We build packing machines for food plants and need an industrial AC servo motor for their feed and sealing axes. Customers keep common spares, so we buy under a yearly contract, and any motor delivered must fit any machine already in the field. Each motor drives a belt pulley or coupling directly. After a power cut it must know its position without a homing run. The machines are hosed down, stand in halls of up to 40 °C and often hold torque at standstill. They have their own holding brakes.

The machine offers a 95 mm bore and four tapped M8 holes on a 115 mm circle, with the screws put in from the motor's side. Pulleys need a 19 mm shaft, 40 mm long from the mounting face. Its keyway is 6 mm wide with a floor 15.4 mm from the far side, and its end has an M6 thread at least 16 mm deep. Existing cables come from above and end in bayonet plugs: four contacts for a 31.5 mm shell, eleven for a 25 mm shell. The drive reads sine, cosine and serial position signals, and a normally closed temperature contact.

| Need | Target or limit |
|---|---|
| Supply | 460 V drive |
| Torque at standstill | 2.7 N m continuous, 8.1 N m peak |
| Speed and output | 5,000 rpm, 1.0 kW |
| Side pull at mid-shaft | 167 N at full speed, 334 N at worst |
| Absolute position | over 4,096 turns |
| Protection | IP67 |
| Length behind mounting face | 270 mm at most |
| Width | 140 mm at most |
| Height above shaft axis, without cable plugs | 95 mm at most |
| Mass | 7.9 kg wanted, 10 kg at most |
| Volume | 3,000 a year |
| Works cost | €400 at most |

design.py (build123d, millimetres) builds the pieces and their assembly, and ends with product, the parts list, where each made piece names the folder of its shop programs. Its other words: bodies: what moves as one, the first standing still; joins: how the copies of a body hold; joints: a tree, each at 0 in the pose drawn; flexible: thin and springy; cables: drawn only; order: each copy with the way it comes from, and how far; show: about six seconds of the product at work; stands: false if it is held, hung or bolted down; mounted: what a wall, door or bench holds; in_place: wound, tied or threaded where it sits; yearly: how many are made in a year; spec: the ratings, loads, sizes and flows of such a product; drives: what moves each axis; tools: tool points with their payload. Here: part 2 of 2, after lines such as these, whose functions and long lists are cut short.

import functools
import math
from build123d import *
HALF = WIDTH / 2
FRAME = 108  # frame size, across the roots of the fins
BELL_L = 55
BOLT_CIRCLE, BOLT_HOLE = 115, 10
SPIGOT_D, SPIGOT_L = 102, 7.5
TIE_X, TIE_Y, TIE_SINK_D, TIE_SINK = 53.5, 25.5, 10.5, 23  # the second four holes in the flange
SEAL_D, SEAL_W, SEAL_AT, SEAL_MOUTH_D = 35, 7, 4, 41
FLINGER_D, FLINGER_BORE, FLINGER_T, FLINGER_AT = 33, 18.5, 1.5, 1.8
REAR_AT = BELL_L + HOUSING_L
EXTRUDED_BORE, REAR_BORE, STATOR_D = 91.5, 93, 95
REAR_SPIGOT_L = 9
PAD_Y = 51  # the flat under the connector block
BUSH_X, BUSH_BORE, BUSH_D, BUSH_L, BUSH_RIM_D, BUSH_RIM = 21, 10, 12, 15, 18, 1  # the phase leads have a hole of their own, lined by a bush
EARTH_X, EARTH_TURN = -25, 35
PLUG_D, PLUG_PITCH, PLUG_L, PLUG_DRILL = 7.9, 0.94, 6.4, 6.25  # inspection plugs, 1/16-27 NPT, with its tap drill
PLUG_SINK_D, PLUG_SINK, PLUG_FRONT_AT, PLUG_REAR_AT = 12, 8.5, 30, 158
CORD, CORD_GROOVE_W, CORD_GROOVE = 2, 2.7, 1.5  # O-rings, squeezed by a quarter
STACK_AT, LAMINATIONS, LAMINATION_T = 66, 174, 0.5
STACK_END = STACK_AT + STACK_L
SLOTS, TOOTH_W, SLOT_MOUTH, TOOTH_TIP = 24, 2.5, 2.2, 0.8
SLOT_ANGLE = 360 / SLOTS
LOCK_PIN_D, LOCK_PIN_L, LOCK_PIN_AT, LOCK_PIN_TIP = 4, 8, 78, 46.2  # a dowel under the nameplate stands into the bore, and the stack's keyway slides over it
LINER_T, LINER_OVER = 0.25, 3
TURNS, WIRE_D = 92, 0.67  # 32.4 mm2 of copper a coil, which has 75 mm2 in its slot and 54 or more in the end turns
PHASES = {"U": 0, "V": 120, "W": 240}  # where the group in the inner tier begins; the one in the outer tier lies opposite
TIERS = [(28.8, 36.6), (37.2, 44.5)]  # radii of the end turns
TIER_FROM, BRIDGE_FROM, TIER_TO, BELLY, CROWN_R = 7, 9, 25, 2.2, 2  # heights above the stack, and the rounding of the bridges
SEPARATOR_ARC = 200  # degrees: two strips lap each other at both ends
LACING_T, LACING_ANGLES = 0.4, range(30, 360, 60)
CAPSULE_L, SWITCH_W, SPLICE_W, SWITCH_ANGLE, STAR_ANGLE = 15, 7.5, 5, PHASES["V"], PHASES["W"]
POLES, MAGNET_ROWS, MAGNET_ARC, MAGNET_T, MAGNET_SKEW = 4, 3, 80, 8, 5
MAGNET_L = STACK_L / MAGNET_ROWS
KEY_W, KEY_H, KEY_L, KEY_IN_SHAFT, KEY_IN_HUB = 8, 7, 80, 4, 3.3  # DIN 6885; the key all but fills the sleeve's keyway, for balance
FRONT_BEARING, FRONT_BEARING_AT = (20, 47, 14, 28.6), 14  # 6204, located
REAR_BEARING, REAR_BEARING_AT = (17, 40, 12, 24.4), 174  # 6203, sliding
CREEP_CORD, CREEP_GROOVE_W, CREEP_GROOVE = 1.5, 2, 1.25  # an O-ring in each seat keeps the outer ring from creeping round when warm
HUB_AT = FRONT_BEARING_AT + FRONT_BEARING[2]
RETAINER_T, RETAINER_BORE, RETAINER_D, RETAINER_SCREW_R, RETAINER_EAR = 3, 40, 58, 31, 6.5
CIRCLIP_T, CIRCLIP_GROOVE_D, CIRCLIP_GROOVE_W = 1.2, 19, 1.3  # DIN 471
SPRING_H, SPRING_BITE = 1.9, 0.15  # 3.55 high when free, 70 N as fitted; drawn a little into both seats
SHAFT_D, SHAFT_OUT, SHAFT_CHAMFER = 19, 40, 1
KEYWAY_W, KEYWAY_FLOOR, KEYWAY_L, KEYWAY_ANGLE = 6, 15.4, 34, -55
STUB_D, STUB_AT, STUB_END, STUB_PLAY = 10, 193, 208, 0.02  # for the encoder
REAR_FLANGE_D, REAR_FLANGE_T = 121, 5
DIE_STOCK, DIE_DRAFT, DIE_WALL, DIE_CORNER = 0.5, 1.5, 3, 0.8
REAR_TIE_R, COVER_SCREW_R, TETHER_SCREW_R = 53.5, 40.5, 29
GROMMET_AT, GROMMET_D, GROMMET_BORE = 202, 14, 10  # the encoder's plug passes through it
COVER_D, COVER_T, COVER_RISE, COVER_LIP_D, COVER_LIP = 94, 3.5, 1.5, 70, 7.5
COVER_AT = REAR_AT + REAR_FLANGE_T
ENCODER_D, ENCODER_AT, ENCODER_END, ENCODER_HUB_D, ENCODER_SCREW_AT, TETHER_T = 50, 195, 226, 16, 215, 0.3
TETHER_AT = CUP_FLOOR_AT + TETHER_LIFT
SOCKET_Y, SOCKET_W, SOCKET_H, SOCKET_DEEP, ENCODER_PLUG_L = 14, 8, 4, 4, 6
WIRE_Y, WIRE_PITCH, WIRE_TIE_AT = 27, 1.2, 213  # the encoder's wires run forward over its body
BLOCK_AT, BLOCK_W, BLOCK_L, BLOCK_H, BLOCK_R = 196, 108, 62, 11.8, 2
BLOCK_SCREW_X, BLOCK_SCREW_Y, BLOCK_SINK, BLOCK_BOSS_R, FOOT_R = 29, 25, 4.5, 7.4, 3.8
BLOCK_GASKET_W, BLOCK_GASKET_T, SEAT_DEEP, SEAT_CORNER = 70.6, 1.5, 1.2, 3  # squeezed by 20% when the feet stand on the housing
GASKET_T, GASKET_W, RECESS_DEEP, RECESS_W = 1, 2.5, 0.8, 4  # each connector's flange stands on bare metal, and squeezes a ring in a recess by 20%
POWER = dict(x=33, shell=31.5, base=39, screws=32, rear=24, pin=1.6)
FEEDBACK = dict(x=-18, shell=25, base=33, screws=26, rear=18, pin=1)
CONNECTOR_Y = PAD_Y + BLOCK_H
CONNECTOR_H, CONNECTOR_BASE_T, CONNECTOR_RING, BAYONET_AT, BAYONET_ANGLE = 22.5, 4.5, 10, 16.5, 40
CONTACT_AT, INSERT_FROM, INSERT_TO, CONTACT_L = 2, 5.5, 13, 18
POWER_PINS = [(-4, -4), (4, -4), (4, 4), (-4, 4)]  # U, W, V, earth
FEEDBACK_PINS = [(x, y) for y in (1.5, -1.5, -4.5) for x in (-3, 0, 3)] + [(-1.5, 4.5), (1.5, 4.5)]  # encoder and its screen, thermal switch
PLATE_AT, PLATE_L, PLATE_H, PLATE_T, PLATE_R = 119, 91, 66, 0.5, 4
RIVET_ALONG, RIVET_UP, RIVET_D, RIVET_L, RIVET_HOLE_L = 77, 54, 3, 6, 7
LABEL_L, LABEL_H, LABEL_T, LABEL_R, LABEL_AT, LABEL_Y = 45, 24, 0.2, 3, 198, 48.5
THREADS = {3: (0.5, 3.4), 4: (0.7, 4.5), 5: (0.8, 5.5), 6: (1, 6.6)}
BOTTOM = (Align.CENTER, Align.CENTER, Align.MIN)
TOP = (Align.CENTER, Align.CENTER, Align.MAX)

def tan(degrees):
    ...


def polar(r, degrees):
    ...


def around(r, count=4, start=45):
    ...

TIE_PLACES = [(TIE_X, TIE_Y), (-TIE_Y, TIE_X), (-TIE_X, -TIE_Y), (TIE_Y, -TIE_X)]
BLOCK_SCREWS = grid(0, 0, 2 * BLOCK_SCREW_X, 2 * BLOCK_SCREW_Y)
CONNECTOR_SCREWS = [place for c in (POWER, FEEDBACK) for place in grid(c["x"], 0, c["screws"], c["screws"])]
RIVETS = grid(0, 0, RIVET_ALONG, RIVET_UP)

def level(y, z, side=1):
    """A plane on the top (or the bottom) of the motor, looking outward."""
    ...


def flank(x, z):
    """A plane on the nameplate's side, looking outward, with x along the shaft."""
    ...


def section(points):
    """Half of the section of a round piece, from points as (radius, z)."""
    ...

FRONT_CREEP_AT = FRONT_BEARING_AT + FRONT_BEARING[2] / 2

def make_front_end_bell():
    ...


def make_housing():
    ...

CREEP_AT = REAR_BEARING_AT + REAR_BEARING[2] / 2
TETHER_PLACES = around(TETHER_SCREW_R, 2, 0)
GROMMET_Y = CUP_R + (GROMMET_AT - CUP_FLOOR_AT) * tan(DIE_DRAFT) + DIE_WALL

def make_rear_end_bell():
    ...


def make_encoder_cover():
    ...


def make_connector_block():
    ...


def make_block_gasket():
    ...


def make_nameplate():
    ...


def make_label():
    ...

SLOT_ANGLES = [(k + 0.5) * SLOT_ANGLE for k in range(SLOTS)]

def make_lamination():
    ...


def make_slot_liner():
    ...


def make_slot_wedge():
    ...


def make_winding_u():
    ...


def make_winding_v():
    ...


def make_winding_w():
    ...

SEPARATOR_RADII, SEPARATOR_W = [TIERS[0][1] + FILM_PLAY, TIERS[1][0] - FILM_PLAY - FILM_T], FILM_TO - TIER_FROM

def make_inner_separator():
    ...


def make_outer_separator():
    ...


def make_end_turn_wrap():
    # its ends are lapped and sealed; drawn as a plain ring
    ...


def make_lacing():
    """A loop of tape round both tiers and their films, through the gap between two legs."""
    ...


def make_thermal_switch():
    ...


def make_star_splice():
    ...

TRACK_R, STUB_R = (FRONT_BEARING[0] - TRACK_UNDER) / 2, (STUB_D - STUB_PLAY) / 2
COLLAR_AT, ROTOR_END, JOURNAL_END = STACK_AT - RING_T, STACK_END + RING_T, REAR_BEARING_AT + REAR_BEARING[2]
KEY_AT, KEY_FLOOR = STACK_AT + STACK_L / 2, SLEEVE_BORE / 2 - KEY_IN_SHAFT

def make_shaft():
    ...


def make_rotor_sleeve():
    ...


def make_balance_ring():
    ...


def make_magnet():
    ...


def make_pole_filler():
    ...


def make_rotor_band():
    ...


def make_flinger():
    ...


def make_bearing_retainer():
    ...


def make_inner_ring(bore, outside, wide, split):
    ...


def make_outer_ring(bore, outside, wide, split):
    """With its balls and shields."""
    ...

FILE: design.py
def make_shaft_seal():
    """Its back is z = 0. The open side, with the garter spring, is fitted outward, so that water or oil presses the lip shut; grease fills the room between the lips."""
    r, room = TRACK_R, SEAL_D / 2 - TRACK_R
    case = [(0.93, 0), (1, 0.1), (1, 0.9), (0.93, 1), (0.76, 1), (0.72, 0.95), (0.72, 0.28)]
    lips = [(0.3, 0.28), (0.25, 0.42), (0.3, 0.56), (0.3, 0.76), (0.36, 0.8), (0.36, 0.88), (0.3, 0.95), (0.23, 0.95), (0, 0.72), (0.205, 0.28), (0.21, 0.18), (0, 0.1), (0, 0.04), (0.22, 0)]
    with BuildPart() as seal:
        with BuildSketch(Plane.XZ):
            Polygon(*[(r + a * room, b * SEAL_W) for a, b in case], *[(r + a * SEAL_W, b * SEAL_W) for a, b in lips], align=None)
            with Locations((r + 0.34 * SEAL_W, 0.66 * SEAL_W)):
                Circle(0.07 * SEAL_W)
        revolve(axis=Axis.Z)
    return seal.part


def make_wave_spring():
    thick = 0.5
    wave = (SPRING_H - thick) / 2 + SPRING_BITE
    rims = [Edge.make_spline([(*polar(r, a), wave + wave * math.cos(math.radians(3 * a))) for a in range(0, 360, 10)], periodic=True) for r in (16.6, 19.8)]
    with BuildPart() as spring:
        extrude(Face.make_surface_from_curves(*rims), amount=thick, dir=(0, 0, 1))
    return spring.part


def make_circlip():
    inner, back, lug, gap = CIRCLIP_GROOVE_D / 2, 2.6, 4, 3.6
    with BuildPart() as clip:
        with BuildSketch():
            with Locations((0, 0.2 * back)):
                Circle(inner + 0.8 * back)
            with Locations((0, -0.6 * inner)):
                Rectangle(gap + 2 * lug, inner, align=(Align.CENTER, Align.MAX))
            Circle(inner + lug, mode=Mode.INTERSECT)
            Circle(inner, mode=Mode.SUBTRACT)
            Rectangle(gap, 2 * inner, align=(Align.CENTER, Align.MAX), mode=Mode.SUBTRACT)
            with Locations(polar(inner + lug / 2, -71), polar(inner + lug / 2, -109)):
                Circle(1, mode=Mode.SUBTRACT)
        extrude(amount=CIRCLIP_T)
    return clip.part


def make_rotor_key():
    with BuildPart() as key:
        with BuildSketch():
            SlotOverall(KEY_L, KEY_W)
        extrude(amount=KEY_H)
        chamfer(key.faces().sort_by(Axis.Z)[0].edges() + key.faces().sort_by(Axis.Z)[-1].edges(), 0.3)
    return key.part


def make_o_ring(bore, cord):
    with BuildPart() as ring:
        Torus((bore + cord) / 2, cord / 2)
    return ring.part


def make_cap_screw(d, length):
    """ISO 4762."""
    head, socket = {3: (5.5, 2.5), 4: (7, 3), 5: (8.5, 4)}[d]
    tip = 0.12 * d
    with BuildPart() as screw:
        revolve(section([(0, -length), (d / 2 - tip, -length), (d / 2, tip - length), (d / 2, 0), (head / 2, 0), (head / 2, 0.9 * d), (0.45 * head, d), (0, d)]), Axis.Z)
        with BuildSketch(Plane.XY.offset(d)):
            RegularPolygon(socket / 2, 6, major_radius=False)
        extrude(amount=-0.55 * d, mode=Mode.SUBTRACT)
    return screw.part


def make_grooved_pin():
    """ISO 8746, round head."""
    with BuildPart() as pin:
        revolve(section([(0, -RIVET_L), (RIVET_D / 2 - 0.3, -RIVET_L), (RIVET_D / 2, 0.8 - RIVET_L), (RIVET_D / 2, 0), (0, 0)]), Axis.Z)
        with BuildSketch(Plane.XZ):
            with BuildLine():
                Polyline((0, 1.8), (0, 0), (2.6, 0))
                TangentArc((0, 1.8), (2.6, 0), tangent=(1, 0))
            make_face()
        revolve(axis=Axis.Z)
    return pin.part


def make_dowel_pin():
    """ISO 2338."""
    with BuildPart() as pin:
        Cylinder(LOCK_PIN_D / 2, LOCK_PIN_L, align=BOTTOM)
        chamfer(pin.edges().filter_by(GeomType.CIRCLE), 0.4)
    return pin.part


def make_lead_bush():
    with BuildPart() as bush:
        Cylinder(BUSH_RIM_D / 2, BUSH_RIM, align=BOTTOM)
        Cylinder(BUSH_D / 2, BUSH_L - BUSH_RIM, align=TOP)
        Cylinder(BUSH_BORE / 2, 2 * BUSH_L, mode=Mode.SUBTRACT)
        fillet(bush.edges().filter_by(GeomType.CIRCLE).sort_by(SortBy.RADIUS)[:2], 0.5)
        chamfer(bush.edges().group_by(Axis.Z)[0].sort_by(SortBy.RADIUS)[-1], 0.3)
    return bush.part


def make_pipe_plug():
    # the thread tapers 1 in 16; drawn straight
    with BuildPart() as plug:
        Cylinder(PLUG_D / 2, PLUG_L, align=TOP)
        chamfer(plug.edges().filter_by(GeomType.CIRCLE), 0.5)
        with BuildSketch():
            RegularPolygon(2, 6, major_radius=False)
        extrude(amount=-3.5, mode=Mode.SUBTRACT)
    return plug.part


def make_grommet():
    bore, rim, flange = GROMMET_BORE / 2, GROMMET_D / 2 + 2, 2
    with BuildPart() as grommet:
        with Locations((0, 0, flange / 2), (0, 0, -DIE_WALL - flange / 2)):
            Cylinder(rim, flange)
        fillet(grommet.edges(), 0.4 * flange)
        Cylinder(GROMMET_D / 2, DIE_WALL, align=TOP)
        with Locations((0, 0, flange)):
            Cylinder(bore, DIE_WALL + 2 * flange, align=TOP, mode=Mode.SUBTRACT)
        fillet(grommet.edges().filter_by(GeomType.CIRCLE).filter_by(lambda edge: abs(edge.radius - bore) < 0.01), 0.2 * flange)
    return grommet.part


def make_wire_tie():
    """Round the encoder's wires."""
    with BuildPart() as tie:
        with BuildSketch():
            RectangleRounded(5.4, 5.4, 1.4)
            with Locations((3.8, 0)):
                RectangleRounded(3.6, 4.6, 0.5)
            RectangleRounded(3.4, 3.4, 0.4, mode=Mode.SUBTRACT)
        extrude(amount=2.5)
    return tie.part


LUG_T, LUG_REACH, LUG_BARREL, WASHER_T = 0.75, 11, 3.3, 0.9


def make_earth_terminal():
    with BuildPart() as terminal:
        with BuildSketch():
            Circle(4)
            Rectangle(6.8, 2.8, align=(Align.MIN, Align.CENTER))
            Circle(2.15, mode=Mode.SUBTRACT)
        extrude(amount=LUG_T)
        with BuildSketch(Plane.YZ.offset(LUG_REACH)):
            with Locations((0, LUG_BARREL / 2)):
                Circle(LUG_BARREL / 2)
                Circle(LUG_BARREL / 2 - LUG_T, mode=Mode.SUBTRACT)
        extrude(amount=-4.8)
    return terminal.part


def make_lock_washer():
    with BuildPart() as washer:
        revolve(section([(2.1, 0), (3.8, 0), (3.8, WASHER_T), (2.1, WASHER_T)]), Axis.Z, 354)
    return washer.part


def plug_outline(play):
    """The encoder's plug and socket, with their key."""
    with BuildSketch() as outline:
        Rectangle(SOCKET_W + play, SOCKET_H + play)
        with Locations((0, SOCKET_H / 2)):
            Rectangle(2 + play, 2 + play)
    return outline.sketch


def make_encoder_body():
    """With its spring tether, whose front face is z = 0."""
    front, back, socket = ENCODER_AT - TETHER_AT, ENCODER_END - TETHER_AT, plug_outline(0.04)
    with BuildPart() as body:
        with BuildSketch(Plane.XY.offset(front)):
            Circle(ENCODER_D / 2)
        extrude(amount=back - front)
        chamfer(body.edges().filter_by(GeomType.CIRCLE), 1)
        with BuildSketch():
            Circle(ENCODER_D / 2 - 2)
            SlotCenterToCenter(2 * TETHER_SCREW_R, 7)
            Circle(ENCODER_D / 2 - 9, mode=Mode.SUBTRACT)
            with Locations(TETHER_PLACES):
                Circle(THREADS[3][1] / 2, mode=Mode.SUBTRACT)
        extrude(amount=TETHER_T)
        with Locations([(x, y, TETHER_T) for x, y in around(ENCODER_D / 2 - 5.5, 2, 90)]):
            Cylinder(2.5, front, align=BOTTOM)
        Cylinder(ENCODER_HUB_D / 2 + 0.1, back, align=BOTTOM, mode=Mode.SUBTRACT)
        with BuildSketch(Plane.XY.offset(back)):
            with Locations((0, SOCKET_Y)):
                add(socket)
        extrude(amount=-SOCKET_DEEP, mode=Mode.SUBTRACT)
    return body.part


def make_encoder_rotor():
    """z = 0 is the floor of its bore, which the centre screw draws against the shaft's end."""
    r, front, seat, back = ENCODER_HUB_D / 2, STUB_AT + 1 - STUB_END, ENCODER_SCREW_AT - STUB_END, ENCODER_END - 1 - STUB_END
    with BuildPart() as rotor:
        revolve(section([(STUB_D / 2 + 0.4, front), (r, front), (r, back), (3.8, back), (3.8, seat), (2.2, seat), (2.2, 0), (STUB_D / 2, 0), (STUB_D / 2, front + 0.4)]), Axis.Z)
    return rotor.part


def make_encoder_plug():
    outline = plug_outline(0)
    with BuildPart() as plug:
        extrude(outline, amount=ENCODER_PLUG_L)
        chamfer(plug.edges().group_by(Axis.Z)[0], 0.3)
    return plug.part


def connector_base(c):
    with BuildSketch() as base:
        RectangleRounded(c["base"], c["base"], 3)
        with GridLocations(c["screws"], c["screws"], 2, 2):
            Circle(THREADS[3][1] / 2, mode=Mode.SUBTRACT)
        Circle(c["rear"] / 2, mode=Mode.SUBTRACT)
    return base.sketch


def connector(c, pins):
    """A square-flanged bayonet receptacle with its insert; z = 0 is the underside of the flange."""
    r, rear, base = c["shell"] / 2, c["rear"] / 2, connector_base(c)
    ring = [(r - 0.2, CONNECTOR_RING - 0.8), (r + 0.5, CONNECTOR_RING - 0.6), (r + 0.5, CONNECTOR_RING + 0.6), (r, CONNECTOR_RING + 0.8)]
    with BuildPart() as shell:
        extrude(base, amount=CONNECTOR_BASE_T)
        revolve(section([(0, INSERT_FROM), (rear - 1.5, INSERT_FROM), (rear - 1.5, -2.5), (rear, -2.5), (rear, 1), (r - 0.2, 1), *ring, (r, CONNECTOR_H - 0.4), (r - 0.4, CONNECTOR_H),
                         (r - 2, CONNECTOR_H), (r - 2, INSERT_TO), (0, INSERT_TO)]), Axis.Z)
        with Locations((0, r - 2, INSERT_TO)):  # the key
            Box(2, 2.4, CONNECTOR_H - INSERT_TO - 1.5, align=BOTTOM)
        with PolarLocations(r - 1, 3, BAYONET_ANGLE):
            with Locations(Location((0, 0, BAYONET_AT), (0, 90, 0))):
                Cylinder(1.1, 1.9, align=BOTTOM)
        with Locations(pins):
            Cylinder(c["pin"] / 2, 2 * CONNECTOR_H, mode=Mode.SUBTRACT)
    return shell.part


def make_power_connector():
    return connector(POWER, POWER_PINS)


def make_feedback_connector():
    return connector(FEEDBACK, FEEDBACK_PINS)


def make_contact(c):
    """A pin with its crimp barrel, whose mouth is z = 0."""
    r, barrel = c["pin"] / 2, INSERT_FROM - CONTACT_AT
    with BuildPart() as contact:
        revolve(section([(0, 0), (r + 0.4, 0), (r + 0.4, barrel), (r, barrel), (r, CONTACT_L - r), (r / 3, CONTACT_L), (0, CONTACT_L)]), Axis.Z)
    return contact.part


def make_connector_gasket(c):
    bore = c["rear"] / 2 + 0.5
    with BuildPart() as gasket:
        with BuildSketch():
            Circle(bore + GASKET_W)
            Circle(bore, mode=Mode.SUBTRACT)
        extrude(amount=GASKET_T)
    return gasket.part


# Places

MOTOR = Plane(origin=(0, 0, HALF), x_dir=(-1, 0, 0), z_dir=(0, 1, 0)).location
ROTOR = MOTOR * Rot(0, 0, KEYWAY_ANGLE)
FLIP = Rot(180, 0, 0)
SQUEEZE = Pos(0, 0, -(GASKET_T + RECESS_DEEP) / 2)  # from the face that presses on a gasket to the gasket
PAD, CONNECTORS = (MOTOR * level(y, BLOCK_AT).location for y in (PAD_Y, CONNECTOR_Y))
EARTH = PAD * Pos(EARTH_X, 0) * Rot(0, 0, EARTH_TURN)
PLATE = MOTOR * flank(HALF, PLATE_AT).location
LABEL = MOTOR * Pos(BLOCK_W / 2 - (PAD_Y + BLOCK_H + DIE_STOCK - LABEL_Y) * tan(1), LABEL_Y) * Rot(0, 0, -1) * flank(0, LABEL_AT).location
STACK_ENDS = [Pos(0, 0, STACK_AT) * FLIP, Pos(0, 0, STACK_END)]
SLOT_PLACES = [MOTOR * Rot(0, 0, a) * Pos(0, 0, STACK_AT - LINER_OVER) for a in SLOT_ANGLES]
STRIPS = [[MOTOR * Rot(0, 0, a) * end * Rot(0, 0, -SEPARATOR_ARC / 2) * Pos(0, 0, TIER_FROM) for end in STACK_ENDS] for a in (SWITCH_ANGLE + 180, SWITCH_ANGLE)]
# The switch lies between U and V in the inner tier, with its edge against the film on W, so that each phase warms it
TURNS_END, SWITCH_R, STAR_R = STACK_END + TIER_TO, SEPARATOR_RADII[1] - SWITCH_W / 2, sum(TIERS[0]) / 2
MAGNET_PLACES = [ROTOR * Pos(0, 0, STACK_AT + row * MAGNET_L) * Rot(0, 0, pole * 360 / POLES + row * MAGNET_SKEW) for row in range(MAGNET_ROWS) for pole in range(POLES)]
PLUG_PLACES = [MOTOR * level(FRAME / 2, at, side).location for at in (PLUG_FRONT_AT, PLUG_REAR_AT) for side in (1, -1)]

if __name__ == "__main__":
    lamination, liner, wedge, tape, magnet, filler, ring = (make() for make in (
        make_lamination, make_slot_liner, make_slot_wedge, make_lacing, make_magnet, make_pole_filler, make_balance_ring))
    inner_separator, outer_separator, wrap, pipe_plug, pin = make_inner_separator(), make_outer_separator(), make_end_turn_wrap(), make_pipe_plug(), make_grooved_pin()
    m5x45, m5x16, m4x12, m3x10, m3x6 = (make_cap_screw(*size) for size in ((5, 45), (5, 16), (4, 12), (3, 10), (3, 6)))
    m4x10, m4x14, power_pin, feedback_pin = make_cap_screw(4, 10), make_cap_screw(4, 14), make_contact(POWER), make_contact(FEEDBACK)
    assembly = Compound(children=[
        MOTOR * Pos(0, 0, BELL_L) * make_housing(),  # Housing-1
        MOTOR * make_front_end_bell(),  # Front end bell-1
        MOTOR * Pos(0, 0, BELL_L + SPIGOT_L / 2) * make_o_ring(SPIGOT_D - 2 * CORD_GROOVE, CORD),  # Front O-ring-1
        *[MOTOR * Pos(x, y, TIE_SINK) * FLIP * m5x45 for x, y in TIE_PLACES],  # Front tie screw
        MOTOR * Pos(0, 0, SEAL_AT + SEAL_W) * FLIP * make_shaft_seal(),  # Shaft seal-1
        MOTOR * Pos(0, 0, FRONT_CREEP_AT) * make_o_ring(FRONT_BEARING[1] + 2 * (CREEP_GROOVE - CREEP_CORD), CREEP_CORD),  # Front bearing O-ring-1
        MOTOR * Pos(0, 0, FRONT_BEARING_AT) * make_outer_ring(*FRONT_BEARING),  # Front bearing outer ring-1
        MOTOR * Pos(0, 0, HUB_AT) * make_bearing_retainer(),  # Bearing retainer-1
        *[MOTOR * Pos(x, y, HUB_AT + RETAINER_T) * m4x12 for x, y in around(RETAINER_SCREW_R)],  # Retainer screw
        *[MOTOR * Pos(0, 0, STACK_AT + k * LAMINATION_T) * lamination for k in range(LAMINATIONS)],  # Lamination
        MOTOR * flank(LOCK_PIN_TIP, LOCK_PIN_AT).location * make_dowel_pin(),  # Stator pin-1
        *[slot * liner for slot in SLOT_PLACES],  # Slot liner
        *[slot * wedge for slot in SLOT_PLACES],  # Slot wedge
        MOTOR * Pos(0, 0, KEY_AT) * make_winding_u(),  # Winding U-1
        MOTOR * Pos(0, 0, KEY_AT) * make_winding_v(),  # Winding V-1
        MOTOR * Pos(0, 0, KEY_AT) * make_winding_w(),  # Winding W-1
        *[place * inner_separator for place in STRIPS[0]],  # Inner separator
        *[place * outer_separator for place in STRIPS[1]],  # Outer separator
        *[MOTOR * end * Pos(0, 0, LINER_OVER) * wrap for end in STACK_ENDS],  # End turn wrap
        *[MOTOR * Rot(0, 0, a) * end * tape for a in LACING_ANGLES for end in STACK_ENDS],  # Lacing
        MOTOR * Rot(0, 0, SWITCH_ANGLE) * Pos(SWITCH_R, 0, TURNS_END) * make_thermal_switch(),  # Thermal switch-1
        MOTOR * Rot(0, 0, STAR_ANGLE) * Pos(STAR_R, 0, TURNS_END) * make_star_splice(),  # Star splice-1
        ROTOR * make_shaft(),  # Shaft-1
        ROTOR * Pos(0, 0, FLINGER_AT) * make_flinger(),  # Flinger-1
        ROTOR * Pos(KEY_FLOOR, 0, KEY_AT) * Rot(0, 90, 0) * make_rotor_key(),  # Rotor key-1
        ROTOR * Pos(0, 0, STACK_AT) * make_rotor_sleeve(),  # Rotor sleeve-1
        *[ROTOR * Pos(0, 0, at) * ring for at in (COLLAR_AT, STACK_END)],  # Balance ring
        *[place * magnet for place in MAGNET_PLACES],  # Rotor magnet
        *[place * Rot(0, 0, MAGNET_ARC) * filler for place in MAGNET_PLACES],  # Pole filler
        ROTOR * Pos(0, 0, STACK_AT) * make_rotor_band(),  # Rotor band-1
        ROTOR * Pos(0, 0, FRONT_BEARING_AT) * make_inner_ring(*FRONT_BEARING),  # Front bearing inner ring-1
        ROTOR * Pos(0, 0, FRONT_BEARING_AT - CIRCLIP_T) * make_circlip(),  # Circlip-1
        ROTOR * Pos(0, 0, REAR_BEARING_AT) * make_inner_ring(*REAR_BEARING),  # Rear bearing inner ring-1
        MOTOR * Pos(0, 0, REAR_BEARING_AT) * make_outer_ring(*REAR_BEARING),  # Rear bearing outer ring-1
        MOTOR * Pos(0, 0, JOURNAL_END - SPRING_BITE) * make_wave_spring(),  # Wave spring-1
        MOTOR * Pos(0, 0, CREEP_AT) * make_o_ring(REAR_BEARING[1] + 2 * (CREEP_GROOVE - CREEP_CORD), CREEP_CORD),  # Bearing O-ring-1
        MOTOR * Pos(0, 0, REAR_AT) * make_rear_end_bell(),  # Rear end bell-1
        MOTOR * Pos(0, 0, REAR_AT - REAR_SPIGOT_L / 2) * make_o_ring(REAR_BORE - 2 * CORD_GROOVE, CORD),  # Rear O-ring-1
        *[MOTOR * Pos(x, y, REAR_AT + REAR_FLANGE_T) * m5x16 for x, y in around(REAR_TIE_R)],  # Rear tie screw
        MOTOR * level(GROMMET_Y - 0.3, GROMMET_AT).location * make_grommet(),  # Grommet-1
        MOTOR * Pos(0, WIRE_Y + WIRE_PITCH, WIRE_TIE_AT) * make_wire_tie(),  # Wire tie-1
        MOTOR * Pos(0, 0, TETHER_AT) * make_encoder_body(),  # Encoder body-1
        ROTOR * Pos(0, 0, STUB_END) * make_encoder_rotor(),  # Encoder rotor-1
        ROTOR * Pos(0, 0, ENCODER_SCREW_AT) * make_cap_screw(4, 16),  # Encoder centre screw-1
        *[MOTOR * Pos(x, y, TETHER_AT + TETHER_T) * m3x6 for x, y in TETHER_PLACES],  # Tether screw
        MOTOR * Pos(0, SOCKET_Y, ENCODER_END - SOCKET_DEEP) * make_encoder_plug(),  # Encoder plug-1
        MOTOR * Pos(0, 0, COVER_AT - COVER_LIP / 2) * make_o_ring(COVER_LIP_D - 2 * CORD_GROOVE, CORD),  # Cover O-ring-1
        MOTOR * Pos(0, 0, COVER_AT) * make_encoder_cover(),  # Encoder cover-1
        *[MOTOR * Pos(x, y, COVER_AT + COVER_T) * m4x10 for x, y in around(COVER_SCREW_R)],  # Cover screw
        PAD * Pos(BUSH_X, 0) * make_lead_bush(),  # Lead bush-1
        EARTH * make_earth_terminal(),  # Earth terminal-1
        EARTH * Pos(0, 0, LUG_T) * make_lock_washer(),  # Earth washer-1
        EARTH * Pos(0, 0, LUG_T + WASHER_T) * make_cap_screw(4, 8),  # Earth screw-1
        PAD * Pos(0, 0, (SEAT_DEEP - BLOCK_GASKET_T) / 2) * make_block_gasket(),  # Block gasket-1
        PAD * make_connector_block(),  # Connector block-1
        *[PAD * Pos(x, y, BLOCK_H - BLOCK_SINK) * m4x14 for x, y in BLOCK_SCREWS],  # Block screw
        CONNECTORS * Pos(POWER["x"], 0) * SQUEEZE * make_connector_gasket(POWER),  # Power connector gasket-1
        CONNECTORS * Pos(POWER["x"], 0) * make_power_connector(),  # Power connector-1
        *[CONNECTORS * Pos(POWER["x"] + x, y, CONTACT_AT) * power_pin for x, y in POWER_PINS],  # Power contact
        CONNECTORS * Pos(FEEDBACK["x"], 0) * SQUEEZE * make_connector_gasket(FEEDBACK),  # Feedback connector gasket-1
        CONNECTORS * Pos(FEEDBACK["x"], 0) * make_feedback_connector(),  # Feedback connector-1
        *[CONNECTORS * Pos(FEEDBACK["x"] + x, y, CONTACT_AT) * feedback_pin for x, y in FEEDBACK_PINS],  # Feedback contact
        *[CONNECTORS * Pos(x, y, CONNECTOR_BASE_T) * m3x10 for x, y in CONNECTOR_SCREWS],  # Connector screw
        *[place * pipe_plug for place in PLUG_PLACES],  # Inspection plug
        PLATE * make_nameplate(),  # Nameplate-1
        *[PLATE * Pos(x, y, PLATE_T) * pin for x, y in RIVETS],  # Nameplate pin
        LABEL * make_label(),  # Label-1
    ])


def copies(name, count):
    return [f"{name}-{k + 1}" for k in range(count)]


def lead(d, colour, *points):
    """A wire through (point, direction) pairs in the motor's frame."""
    return {"d": d, "finish": f"{colour} plastic", "through": [["frame", [-x, z, HALF + y], [-u, w, v]] for (x, y, z), (u, v, w) in points]}


UP, BACK, FORTH = (0, 1, 0), (0, 0, 1), (0, 0, -1)
LEAD_D = 2  # 0.75 mm2 in silicone and glass braid
TAIL_D, TAIL_R = 1, 42.6  # the star tails are the winding's own wire, sleeved, and lie outside the jumpers


def contact(c, pin):
    return (c["x"] + pin[0], CONNECTOR_Y + CONTACT_AT, BLOCK_AT - pin[1]), UP


def crown(r, angle, high, way):
    """A point above the rear end turns, and a direction there as outward, anticlockwise and rearward."""
    (ox, oy), (ax, ay) = polar(way[0], angle), polar(way[1], angle + 90)
    return (*polar(r, angle), TURNS_END + high), (ox + ax, oy + ay, way[2])


def laced(d, r, start, loop):
    """From a coil's end along the crown, and under one loop of the lacing."""
    sense = 1 if LACING_ANGLES[loop] > start else -1
    flat = [crown(r, a, d / 2 + 0.2, (0, sense, 0)) for a in range(LACING_ANGLES[loop], start + 10 * sense, -16 * sense)]
    return [crown(r, start, 0, (0, sense, 0.4)), *flat[::-1]]


def phase_lead(colour, r, start, loop, pin, *way):
    """From its phase's inner group, and up through the bush."""
    return lead(LEAD_D, colour, *laced(LEAD_D, r, start, loop), *way, contact(POWER, pin))


def star_tail(offset, *way):
    """From its phase's outer group, over the separators and into the splice."""
    return lead(TAIL_D, "white", *way, crown(STAR_R + offset, STAR_ANGLE, 0, FORTH))


def long_star_tail(offset, side, loop):
    """From an outer group that ends on one side of the splice (1) or the other (-1)."""
    over = [crown(41, STAR_ANGLE + 19 * side, 3.5, (-0.5, -0.7 * side, 0.5)), crown(35 + offset, STAR_ANGLE + 6 * side, 5.5, (-0.7, -0.6 * side, -0.3))]
    return star_tail(offset, *laced(TAIL_D, TAIL_R, STAR_ANGLE + 68 * side, loop), *over)


def switch_lead(k):
    return lead(0.9, "orange", crown(SWITCH_R + 1 - 2 * k, SWITCH_ANGLE, 0, BACK), crown(39 - 1.5 * k, 116 - 2 * k, 7, (0.7, -0.5, 0.6)),
                ((-12.5 + 2 * k, 41, 193.5), (0.1, 0.5, 0.85)), ((-12 + 2 * k, 49, 195), UP), ((-16 + 2.5 * k, 57, 192.5), (-0.6, 0.75, -0.3)), contact(FEEDBACK, FEEDBACK_PINS[9 + k]))


def encoder_wire(k, colour):
    x, row = (k % 3 - 1) * WIRE_PITCH, k // 3 * WIRE_PITCH
    back, rise = ENCODER_END - SOCKET_DEEP + ENCODER_PLUG_L, GROMMET_AT - WIRE_PITCH + row
    return lead(0.9, colour, ((x, SOCKET_Y + WIRE_PITCH - row, back), BACK), ((x, SOCKET_Y + 5.2, back + 4 + row), UP), ((x, WIRE_Y - 4, back + 4 + row), UP), ((x, WIRE_Y + row, back), FORTH),
                ((x, WIRE_Y + row, GROMMET_AT + 5), FORTH), ((x, 33.2, rise), UP), ((x, 42, rise), UP),
                ((x - 10, 54.5 + x, GROMMET_AT - 4.5 + 1.5 * row), (-0.8, 0.6, -0.2)), contact(FEEDBACK, FEEDBACK_PINS[k]))


LAMINATION_COPIES, MAGNETS = copies("Lamination", LAMINATIONS), POLES * MAGNET_ROWS
FILMS, LACINGS = ("Inner separator", "Outer separator", "End turn wrap"), copies("Lacing", 2 * len(LACING_ANGLES))
POWER_NAME = "bayonet power receptacle, square flange, 4 pins, earth pin bonded to the conductive black zinc-nickel shell, 600 V 13 A, IP67"
FEEDBACK_NAME = "bayonet signal receptacle, square flange, 11 pins, conductive black zinc-nickel shell, 250 V 5 A, IP67"
ENCODER_NAME = "optical multi-turn absolute encoder 50 mm with spring tether, 1024 sine periods, 4096 turns, 9 V 0.08 A"
WINDING = {"material": "copper", "finish": "copper", "grams": 410}
PAINT, FILM, PLATING = "#3c3e46 paint", "#e8e0c4 plastic", "blackened zinc"
FRONT, REAR, ABOVE, BELOW, BESIDE = [0, -1, 0], [0, 1, 0], [0, 0, 1], [0, 0, -1], [-1, 0, 0]


def put(names, way, travel):
    return {"put": [names] if isinstance(names, str) else names, "from": list(way), "travel": travel}


def outward(place, angle):
    return list((place * Rot(0, 0, angle) * Pos(1, 0, 0)).position - place.position)


product = {
    "name": "Brushless AC servo motor, 460 V, 2.7 N m, 5000 rpm",
    "yearly": 3000,
    "pieces": {
        "Housing": {"folder": "housing", "material": "aluminium 6063-T6", "finish": PAINT},
        "Front end bell": {"folder": "front_end_bell", "material": "aluminium A356", "finish": "aluminium"},  # in the T6 temper; the face is bare and the sides are painted
        "Rear end bell": {"folder": "rear_end_bell", "material": "aluminium A380", "finish": PAINT},
        "Encoder cover": {"folder": "encoder_cover", "material": "aluminium A380", "finish": PAINT},
        "Connector block": {"folder": "connector_block", "material": "aluminium A380", "finish": PAINT},
        "Shaft": {"folder": "shaft", "material": "steel C45", "finish": "bright steel"},
        "Rotor sleeve": {"folder": "rotor_sleeve", "material": "mild steel S235", "finish": "steel"},
        "Balance ring": {"folder": "balance_ring", "material": "aluminium 6061-T6", "finish": "aluminium"},
        "Bearing retainer": {"folder": "bearing_retainer", "material": "structural steel S355", "finish": "zinc steel"},
        "Lamination": {"folder": "lamination", "material": "electrical steel M400-50A", "finish": "steel"},
        "Slot liner": {"folder": "slot_liner", "material": "PEN", "finish": FILM},
        "Slot wedge": {"folder": "slot_wedge", "material": "PEN", "finish": FILM},
        "Inner separator": {"folder": "inner_separator", "material": "PEN", "finish": FILM, "flexible": True},
        "Outer separator": {"folder": "outer_separator", "material": "PEN", "finish": FILM, "flexible": True},
        "End turn wrap": {"folder": "end_turn_wrap", "material": "PEN", "finish": FILM},
        "Block gasket": {"folder": "block_gasket", "material": "rubber FKM", "finish": "black rubber"},
        "Flinger": {"folder": "flinger", "material": "rubber FKM", "finish": "black rubber"},
        "Nameplate": {"folder": "nameplate", "material": "aluminium 5052-H32", "finish": "aluminium"},
        "Label": {"folder": "label", "material": "PET", "finish": "#ece8dc plastic"},
        **{f"Winding {phase}": {"bought": f"enamelled copper wire {WIRE_D} mm, 460 V 2.5 A, 4 x {TURNS} turns, phase {phase}", **WINDING} for phase in PHASES},
        "Lacing": {"bought": "polyester lacing tape 2 mm", "material": "fabric", "finish": "#d9c9a3 fabric", "grams": 0.1},
        "Thermal switch": {"bought": "bimetal winding thermostat 140 C in an insulating sleeve, normally closed, 1 A", "material": "steel", "finish": "white plastic", "grams": 2},
        "Star splice": {"bought": "closed-end crimp splice in glass sleeve, 600 V 10 A", "material": "copper", "finish": "#d9c9a3 plastic", "grams": 1},
        "Stator pin": {"bought": "ISO2338 4x8"},
        "Rotor magnet": {"bought": "ferrite arc magnet R27 x R19 x 29, 80 degrees, 0.40 T, 320 kA/m", "material": "ferrite", "finish": "#35353a ceramic", "grams": 36},
        "Pole filler": {"bought": "epoxy potting resin", "material": "epoxy", "finish": "#b07a30 plastic", "grams": 1.2},
        "Rotor band": {"bought": "glass banding tape with epoxy", "material": "glass fibre", "finish": "#c9b568 plastic", "grams": 10},
        "Rotor key": {"bought": "parallel key DIN6885 A 8 x 7 x 80, steel C45", "material": "steel C45", "finish": "bright steel", "grams": 34},
        "Front bearing inner ring": {"bought": "BEARING 6204"},
        "Front bearing outer ring": {"bought": "BEARING 6204"},
        "Rear bearing inner ring": {"bought": "BEARING 6203"},
        "Rear bearing outer ring": {"bought": "BEARING 6203"},
        "Circlip": {"bought": "shaft circlip DIN 471 20 x 1.2, groove 19 x 1.3", "material": "spring steel", "finish": "blackened spring steel", "grams": 1.3},
        "Wave spring": {"bought": "wave spring washer for bearing 6203, 39.6 x 33.2 x 0.5, 70 N", "material": "spring steel", "finish": "bright steel", "grams": 1.4, "flexible": True},
        "Shaft seal": {"bought": "rotary shaft seal 20 x 35 x 7, type AS, FKM", "material": "rubber FKM", "finish": "black rubber", "grams": 10},
        "Front O-ring": {"bought": "ORING 99x2"},
        "Rear O-ring": {"bought": "ORING 90x2"},
        "Cover O-ring": {"bought": "ORING 67x2"},
        "Front bearing O-ring": {"bought": "ORING 46.5x1.5"},
        "Bearing O-ring": {"bought": "ORING 39.5x1.5"},
        "Grommet": {"bought": "silicone rubber grommet for a 14 mm hole, 14 x 10, 3 mm panel", "material": "silicone", "finish": "black rubber", "grams": 1},
        "Lead bush": {"bought": "flanged insulating bush 10 x 12 x 15, flange 18, heat-stabilised", "material": "PA6", "finish": "white plastic", "grams": 0.7},
        "Wire tie": {"bought": "cable tie 2.5 mm, heat-stabilised", "material": "PA6", "finish": "white plastic", "grams": 0.1},
        "Encoder body": {"bought": ENCODER_NAME, "material": "aluminium", "finish": "black plastic", "grams": 165},
        "Encoder rotor": {"bought": ENCODER_NAME, "material": "stainless steel", "finish": "bright steel", "grams": 35},
        "Encoder plug": {"bought": "keyed 9-way crimp plug, 1.25 mm pitch", "material": "PA6", "finish": "white plastic", "grams": 0.6},
        "Power connector": {"bought": POWER_NAME, "material": "aluminium", "finish": PLATING, "grams": 45},
        "Power contact": {"bought": POWER_NAME, "material": "brass", "finish": "gold", "grams": 0.5},
        "Feedback connector": {"bought": FEEDBACK_NAME, "material": "aluminium", "finish": PLATING, "grams": 28},

        "Feedback contact": {"bought": FEEDBACK_NAME, "material": "brass", "finish": "gold", "grams": 0.2},
        "Power connector gasket": {"bought": "flat sealing ring 25 x 30 x 1", "material": "rubber NBR", "finish": "black rubber", "grams": 0.3},
        "Feedback connector gasket": {"bought": "flat sealing ring 19 x 24 x 1", "material": "rubber NBR", "finish": "black rubber", "grams": 0.2},
        "Earth terminal": {"bought": "crimp ring terminal M4, bare, 0.5-1.5 mm2", "material": "copper, tinned", "finish": "tin", "grams": 0.6},
        "Earth washer": {"bought": "spring lock washer M4, DIN 127 B, 4.1 x 7.6 x 0.9", "material": "zinc steel", "finish": "zinc steel", "grams": 0.2},
        "Earth screw": {"bought": "ISO4762 M4x8"},
        "Front tie screw": {"bought": "ISO4762 M5x45", "finish": "blackened steel"},
        "Rear tie screw": {"bought": "ISO4762 M5x16", "finish": "blackened steel"},
        "Retainer screw": {"bought": "ISO4762 M4x12"},
        "Cover screw": {"bought": "ISO4762 M4x10", "finish": "blackened steel"},
        "Block screw": {"bought": "ISO4762 M4x14", "finish": "blackened steel"},
        "Connector screw": {"bought": "ISO4762 M3x10", "finish": "blackened steel"},
        "Encoder centre screw": {"bought": "ISO4762 M4x16"},
        "Tether screw": {"bought": "ISO4762 M3x6"},
        "Inspection plug": {"bought": "socket pipe plug 1/16-27 NPT", "material": "steel", "finish": "blackened steel", "grams": 2,
                            "threads": [{"male": True, "d": PLUG_D, "pitch": PLUG_PITCH, "from": [0, 0, 0], "to": [0, 0, -PLUG_L]}]},
        "Nameplate pin": {"bought": "round head grooved pin ISO 8746 3 x 6", "material": "stainless steel 304", "finish": "bright steel", "grams": 0.5},
    },
    "bodies": {
        "frame": ["Housing-1"],
        "rotor": ["Shaft-1", "Flinger-1", "Rotor key-1", "Rotor sleeve-1", *copies("Balance ring", 2), *copies("Rotor magnet", MAGNETS), *copies("Pole filler", MAGNETS), "Rotor band-1",
                  "Front bearing inner ring-1", "Rear bearing inner ring-1", "Circlip-1", "Encoder rotor-1", "Encoder centre screw-1"],
    },
    # Every screw but the earth screw is set with medium threadlocker, and the plugs with thread sealant; neither is listed as a join
    "joins": [
        *[[a, b, "weld"] for a, b in zip(LAMINATION_COPIES, LAMINATION_COPIES[1:])],  # four TIG seams, in the grooves
        *[[LAMINATION_COPIES[k], "Housing-1", "press"] for k in (0, LAMINATIONS // 2, -1)],
        ["Stator pin-1", "Housing-1", "press"],  # with retaining compound, which also seals its hole
        ["Lead bush-1", "Housing-1", "press"],
        # The impregnating varnish bonds stack, insulation, windings, switch and splice wherever they touch; one neighbour is named for each
        *[[name, "Lamination-1", "glue"] for name in copies("Slot liner", SLOTS)],
        *[[wedge, liner, "glue"] for wedge, liner in zip(copies("Slot wedge", SLOTS), copies("Slot liner", SLOTS))],
        *[[f"Winding {phase}-1", f"Slot liner-{round(first / SLOT_ANGLE) + 1}", "glue"] for phase, first in PHASES.items()],
        *[[name, "Winding W-1", "glue"] for kind in FILMS for name in copies(kind, 2)],
        *[[name, "Winding V-1", "glue"] for name in ("Thermal switch-1", "Star splice-1")],
        *[[name, f"Winding {'UVW'[k // 4]}-1", "tie"] for k, name in enumerate(LACINGS)],  # each loop goes round both tiers
        *[[name, "Shaft-1", "press"] for name in ("Flinger-1", "Balance ring-1", "Balance ring-2", "Front bearing inner ring-1", "Rear bearing inner ring-1")],
        ["Rotor sleeve-1", "Shaft-1", "glue"],
        *[[name, "Rotor sleeve-1", "glue"] for name in copies("Rotor magnet", MAGNETS) + copies("Pole filler", MAGNETS)],
        ["Pole filler-1", "Balance ring-1", "glue"],  # the resin bonds both rings in all four gaps
        [f"Pole filler-{MAGNETS}", "Balance ring-2", "glue"],
        ["Rotor band-1", "Rotor magnet-1", "glue"],  # and to the other eleven
        ["Circlip-1", "Shaft-1", "snap"],
        ["Front bearing O-ring-1", "Front bearing outer ring-1", "press"],
        ["Bearing O-ring-1", "Rear bearing outer ring-1", "press"],  # only the rubber's squeeze: the ring still slides against its spring
        ["Shaft seal-1", "Front end bell-1", "press"],
        ["Encoder plug-1", "Encoder body-1", "press"],  # held by its contacts and a friction latch, and pulled by hand
        *[[name, "Housing-1", "press"] for name in copies("Nameplate pin", 4)],
        ["Label-1", "Connector block-1", "glue"],
    ],
    "joints": [{"name": "shaft", "type": "hinge", "on": "frame", "moves": "rotor", "at": [0, 0, HALF], "axis": FRONT}],
    # 368 turns a phase in a field of 0.362 T give 1.32 N m an ampere at 20 C, and 398 V between lines at 5000 rpm.
    # With the magnets at 100 C that is 1.11, so 2.76 N m at 2.5 A and 8.3 at 7.5 A; at stall the warm copper, 8.9 ohms a phase, loses 160 W.
    # All three windings act on all twelve magnets; one of each is named
    "drives": [{"joint": "shaft", "by": ["Winding U-1", "Rotor magnet-1"], "rated": 2.7, "peak": 8.1, "speed": 30000, "brake": False}],
    "tools": [{"on": "Shaft-1", "at": [0, -SHAFT_OUT / 2, HALF], "payload_kg": 17}],  # a belt's pull at speed, given as a weight
    # Power: three phases from the drive, 460 V, 2.5 A at stall and 7.5 A peak, by power contacts 1 to 3 and leads of 0.75 mm2 to the windings, which meet in the star splice.
    # Each phase runs from its lead through its inner group, its jumper and its outer group to its star tail. Contacts 1, 2, 3 in turn drive the shaft clockwise, seen from its end.
    # Earth: power contact 4 to its own shell, and to the ring terminal on the housing's unpainted flat; end bells, block and both shells stand on bare metal.
    # Encoder: 9 V 0.08 A from the drive and its return, and sine, cosine and data, by feedback contacts 1 to 8 to the encoder's plug; contact 9 takes the screen's drain wire.
    # That harness is made and tested on its receptacle, and goes in plug first. Its wires are four twisted pairs in a foil screen; twist and foil aren't drawn
    # Thermal switch: 24 V, 1 A at most, by feedback contacts 10 and 11 to the drive's input. The stop circuit and the fuses are the drive's; there is no brake and no fan.
    # The stator's leads end in crimp contacts that click into the receptacles. Each is 25 longer than drawn for that, and bows under its own connector
    "cables": [
        phase_lead("black", 31.2, 10, 0, POWER_PINS[0], crown(33, 46, 3.8, (0.5, 0.8, 0.4)), ((19.2, 32.4, 187.6), (-0.1, 0.4, 0.9)), ((18.8, 36, 195), (0, 0.7, 0.7)), ((19.6, 47, 198.4), (0.2, 1, 0.1))),
        phase_lead("red", 34.4, -8, 0, POWER_PINS[1], crown(35.5, 43, 4.2, (0.35, 0.7, 0.6)), ((22.5, 31, 188.8), (-0.2, 0.45, 0.85)), ((21.5, 35.5, 195), (0, 0.75, 0.65)), ((22.6, 48, 196.8), (0.15, 1, 0)),
                   ((30.8, 57.2, 198.8), (0.92, 0.3, 0.2))),
        phase_lead("blue", 30.4, 134, 1, POWER_PINS[2], ((11, 32.3, 180.6), (1, 0.3, 0.25)), ((20, 34.3, 186), (0.55, 0, 0.85)), ((22.8, 38, 193.6), (0.2, 0.8, 0.55)),
                   ((23.6, 50.5, 194.3), (0.25, 1, 0)), ((30.8, 57.2, 193.4), (0.92, 0.3, -0.2))),
        lead(LEAD_D, "green", ((EARTH_X + polar(LUG_REACH, EARTH_TURN)[0], PAD_Y + LUG_BARREL / 2, BLOCK_AT - polar(LUG_REACH, EARTH_TURN)[1]), (polar(1, EARTH_TURN)[0], 0, -polar(1, EARTH_TURN)[1])),
             ((-6, 54, 188.5), (1, 0.1, 0.05)), ((12, 55, 189), (1, 0, 0)), ((21.5, 56.2, 189.8), (1, 0.25, 0.15)), contact(POWER, POWER_PINS[3])),
        star_tail(1.5, crown(TAIL_R, STAR_ANGLE, 0, BACK), crown(38.4, STAR_ANGLE, 4.3, (-1, 0, 0))),  # U
        long_star_tail(0, 1, 4),  # V
        long_star_tail(-1.5, -1, 3),  # W
        *[switch_lead(k) for k in range(2)],
        *[encoder_wire(k, colour) for k, colour in enumerate(("red", "blue", "white", "brown", "pink", "black", "grey", "purple", "silver"))],
    ],
    "order": [
        {"group": "stator", "steps": [
            {"put": ["Lamination-1"]},
            *[put(name, REAR, 2) for name in LAMINATION_COPIES[1:]],
            put(copies("Slot liner", SLOTS), REAR, 100),
            put(copies("Slot wedge", SLOTS), REAR, 100),  # the inserter pushes them in with the coils
            *[{"put": [f"Winding {phase}-1"], "in_place": "wound"} for phase in PHASES],  # wound on a former and drawn in through the slots' mouths, the outer tier first
            *[{"put": copies(kind, 2), "in_place": "wound"} for kind in FILMS[:2]],  # laid round the inner tier's bridges, under the jumpers
            put("End turn wrap-1", FRONT, 30),
            put("End turn wrap-2", REAR, 30),
            put(["Thermal switch-1", "Star splice-1"], REAR, 20),
            {"put": LACINGS, "in_place": "tied"},
        ]},
        {"group": "rotor", "steps": [
            {"put": ["Shaft-1"]},
            put("Balance ring-1", REAR, 155),
            put("Rotor key-1", outward(ROTOR, 0), 15),
            put("Rotor sleeve-1", REAR, 150),
            *[put(f"Rotor magnet-{k + 1}", outward(place, MAGNET_ARC / 2), 20) for k, place in enumerate(MAGNET_PLACES)],
            put("Balance ring-2", REAR, 65),
            *[{"put": copies("Pole filler", MAGNETS)[row * POLES:(row + 1) * POLES], "in_place": "poured"} for row in range(MAGNET_ROWS)],
            {"put": ["Rotor band-1"], "in_place": "wound"},
            put(["Rear bearing inner ring-1", "Rear bearing outer ring-1"], REAR, 40),
        ]},
        {"group": "front end", "steps": [
            {"put": ["Front end bell-1"]},
            put("Front bearing O-ring-1", REAR, 45),
            put(["Front bearing inner ring-1", "Front bearing outer ring-1"], REAR, 55),
            put("Bearing retainer-1", REAR, 40),
            put(copies("Retainer screw", 4), REAR, 50),
            put("Front O-ring-1", REAR, 10),
            put("@rotor", REAR, 110),
            put("Circlip-1", FRONT, 60),
        ]},
        {"group": "rear end", "steps": [
            {"put": ["Rear end bell-1"]},
            put("Grommet-1", ABOVE, 12),  # folded, and let spring open in its hole
            put("Rear O-ring-1", FRONT, 60),
            put("Wave spring-1", FRONT, 20),
            put("Bearing O-ring-1", FRONT, 12),
        ]},
        {"group": "cover", "steps": [{"put": ["Encoder cover-1"]}, put("Cover O-ring-1", FRONT, 8)]},
        {"put": ["Housing-1"]},
        put("Stator pin-1", BESIDE, 20),
        put("@stator", FRONT, 135),
        put("Lead bush-1", ABOVE, 30),
        put("@front end", FRONT, 165),
        put(copies("Front tie screw", 4), FRONT, 75),
        put("@rear end", REAR, 65),
        put(copies("Rear tie screw", 4), REAR, 20),
        put("Earth terminal-1", ABOVE, 15),
        put("Earth washer-1", ABOVE, 15),
        put("Earth screw-1", ABOVE, 25),
        put("Block gasket-1", ABOVE, 15),
        put("Connector block-1", ABOVE, 35),
        put(copies("Block screw", 4), ABOVE, 25),
        put(["Power connector gasket-1", "Feedback connector gasket-1"], ABOVE, 10),
        put(["Power connector-1", *copies("Power contact", len(POWER_PINS))], ABOVE, 15),
        put(["Feedback connector-1", *copies("Feedback contact", len(FEEDBACK_PINS))], ABOVE, 15),
        put(copies("Connector screw", 8), ABOVE, 30),
        put(["Encoder body-1", "Encoder rotor-1"], REAR, 50),
        put("Encoder centre screw-1", REAR, 40),
        put(copies("Tether screw", 2), REAR, 55),
        put("Encoder plug-1", REAR, 20),
        {"put": ["Wire tie-1"], "in_place": "tied"},
        put("@cover", REAR, 15),
        put(copies("Cover screw", 4), REAR, 20),
        put("Shaft seal-1", FRONT, 55),
        put("Flinger-1", FRONT, 50),
        put(["Inspection plug-1", "Inspection plug-3"], ABOVE, 20),
        put(["Inspection plug-2", "Inspection plug-4"], BELOW, 20),
        put("Nameplate-1", BESIDE, 10),
        put(copies("Nameplate pin", 4), BESIDE, 15),
        put("Label-1", BESIDE, 15),
    ],
    "show": [
        {"move": {"shaft": 90}, "seconds": 0.8},
        {"move": {"shaft": 180}, "seconds": 0.8},
        {"move": {"shaft": -180}, "seconds": 1.4},
        {"move": {"shaft": 1080}, "seconds": 3, "steady": True},
    ],
    "stands": False,
    "mounted": ["Front end bell-1"],
    "spec": {
        "grams": 7900,
        "volts": 460,
        "watts": 1000,
        "ip": 67,
        "mates": [["Front end bell-1", f"PCD {BOLT_CIRCLE}"], ["Shaft-1", "M6"]],
        "loads": [{"joint": "shaft", "newton_metres": 8.1}, {"on": "Shaft-1", "newtons": 334, "way": BELOW, "at": [0, -SHAFT_OUT / 2, HALF]}],
    },
}
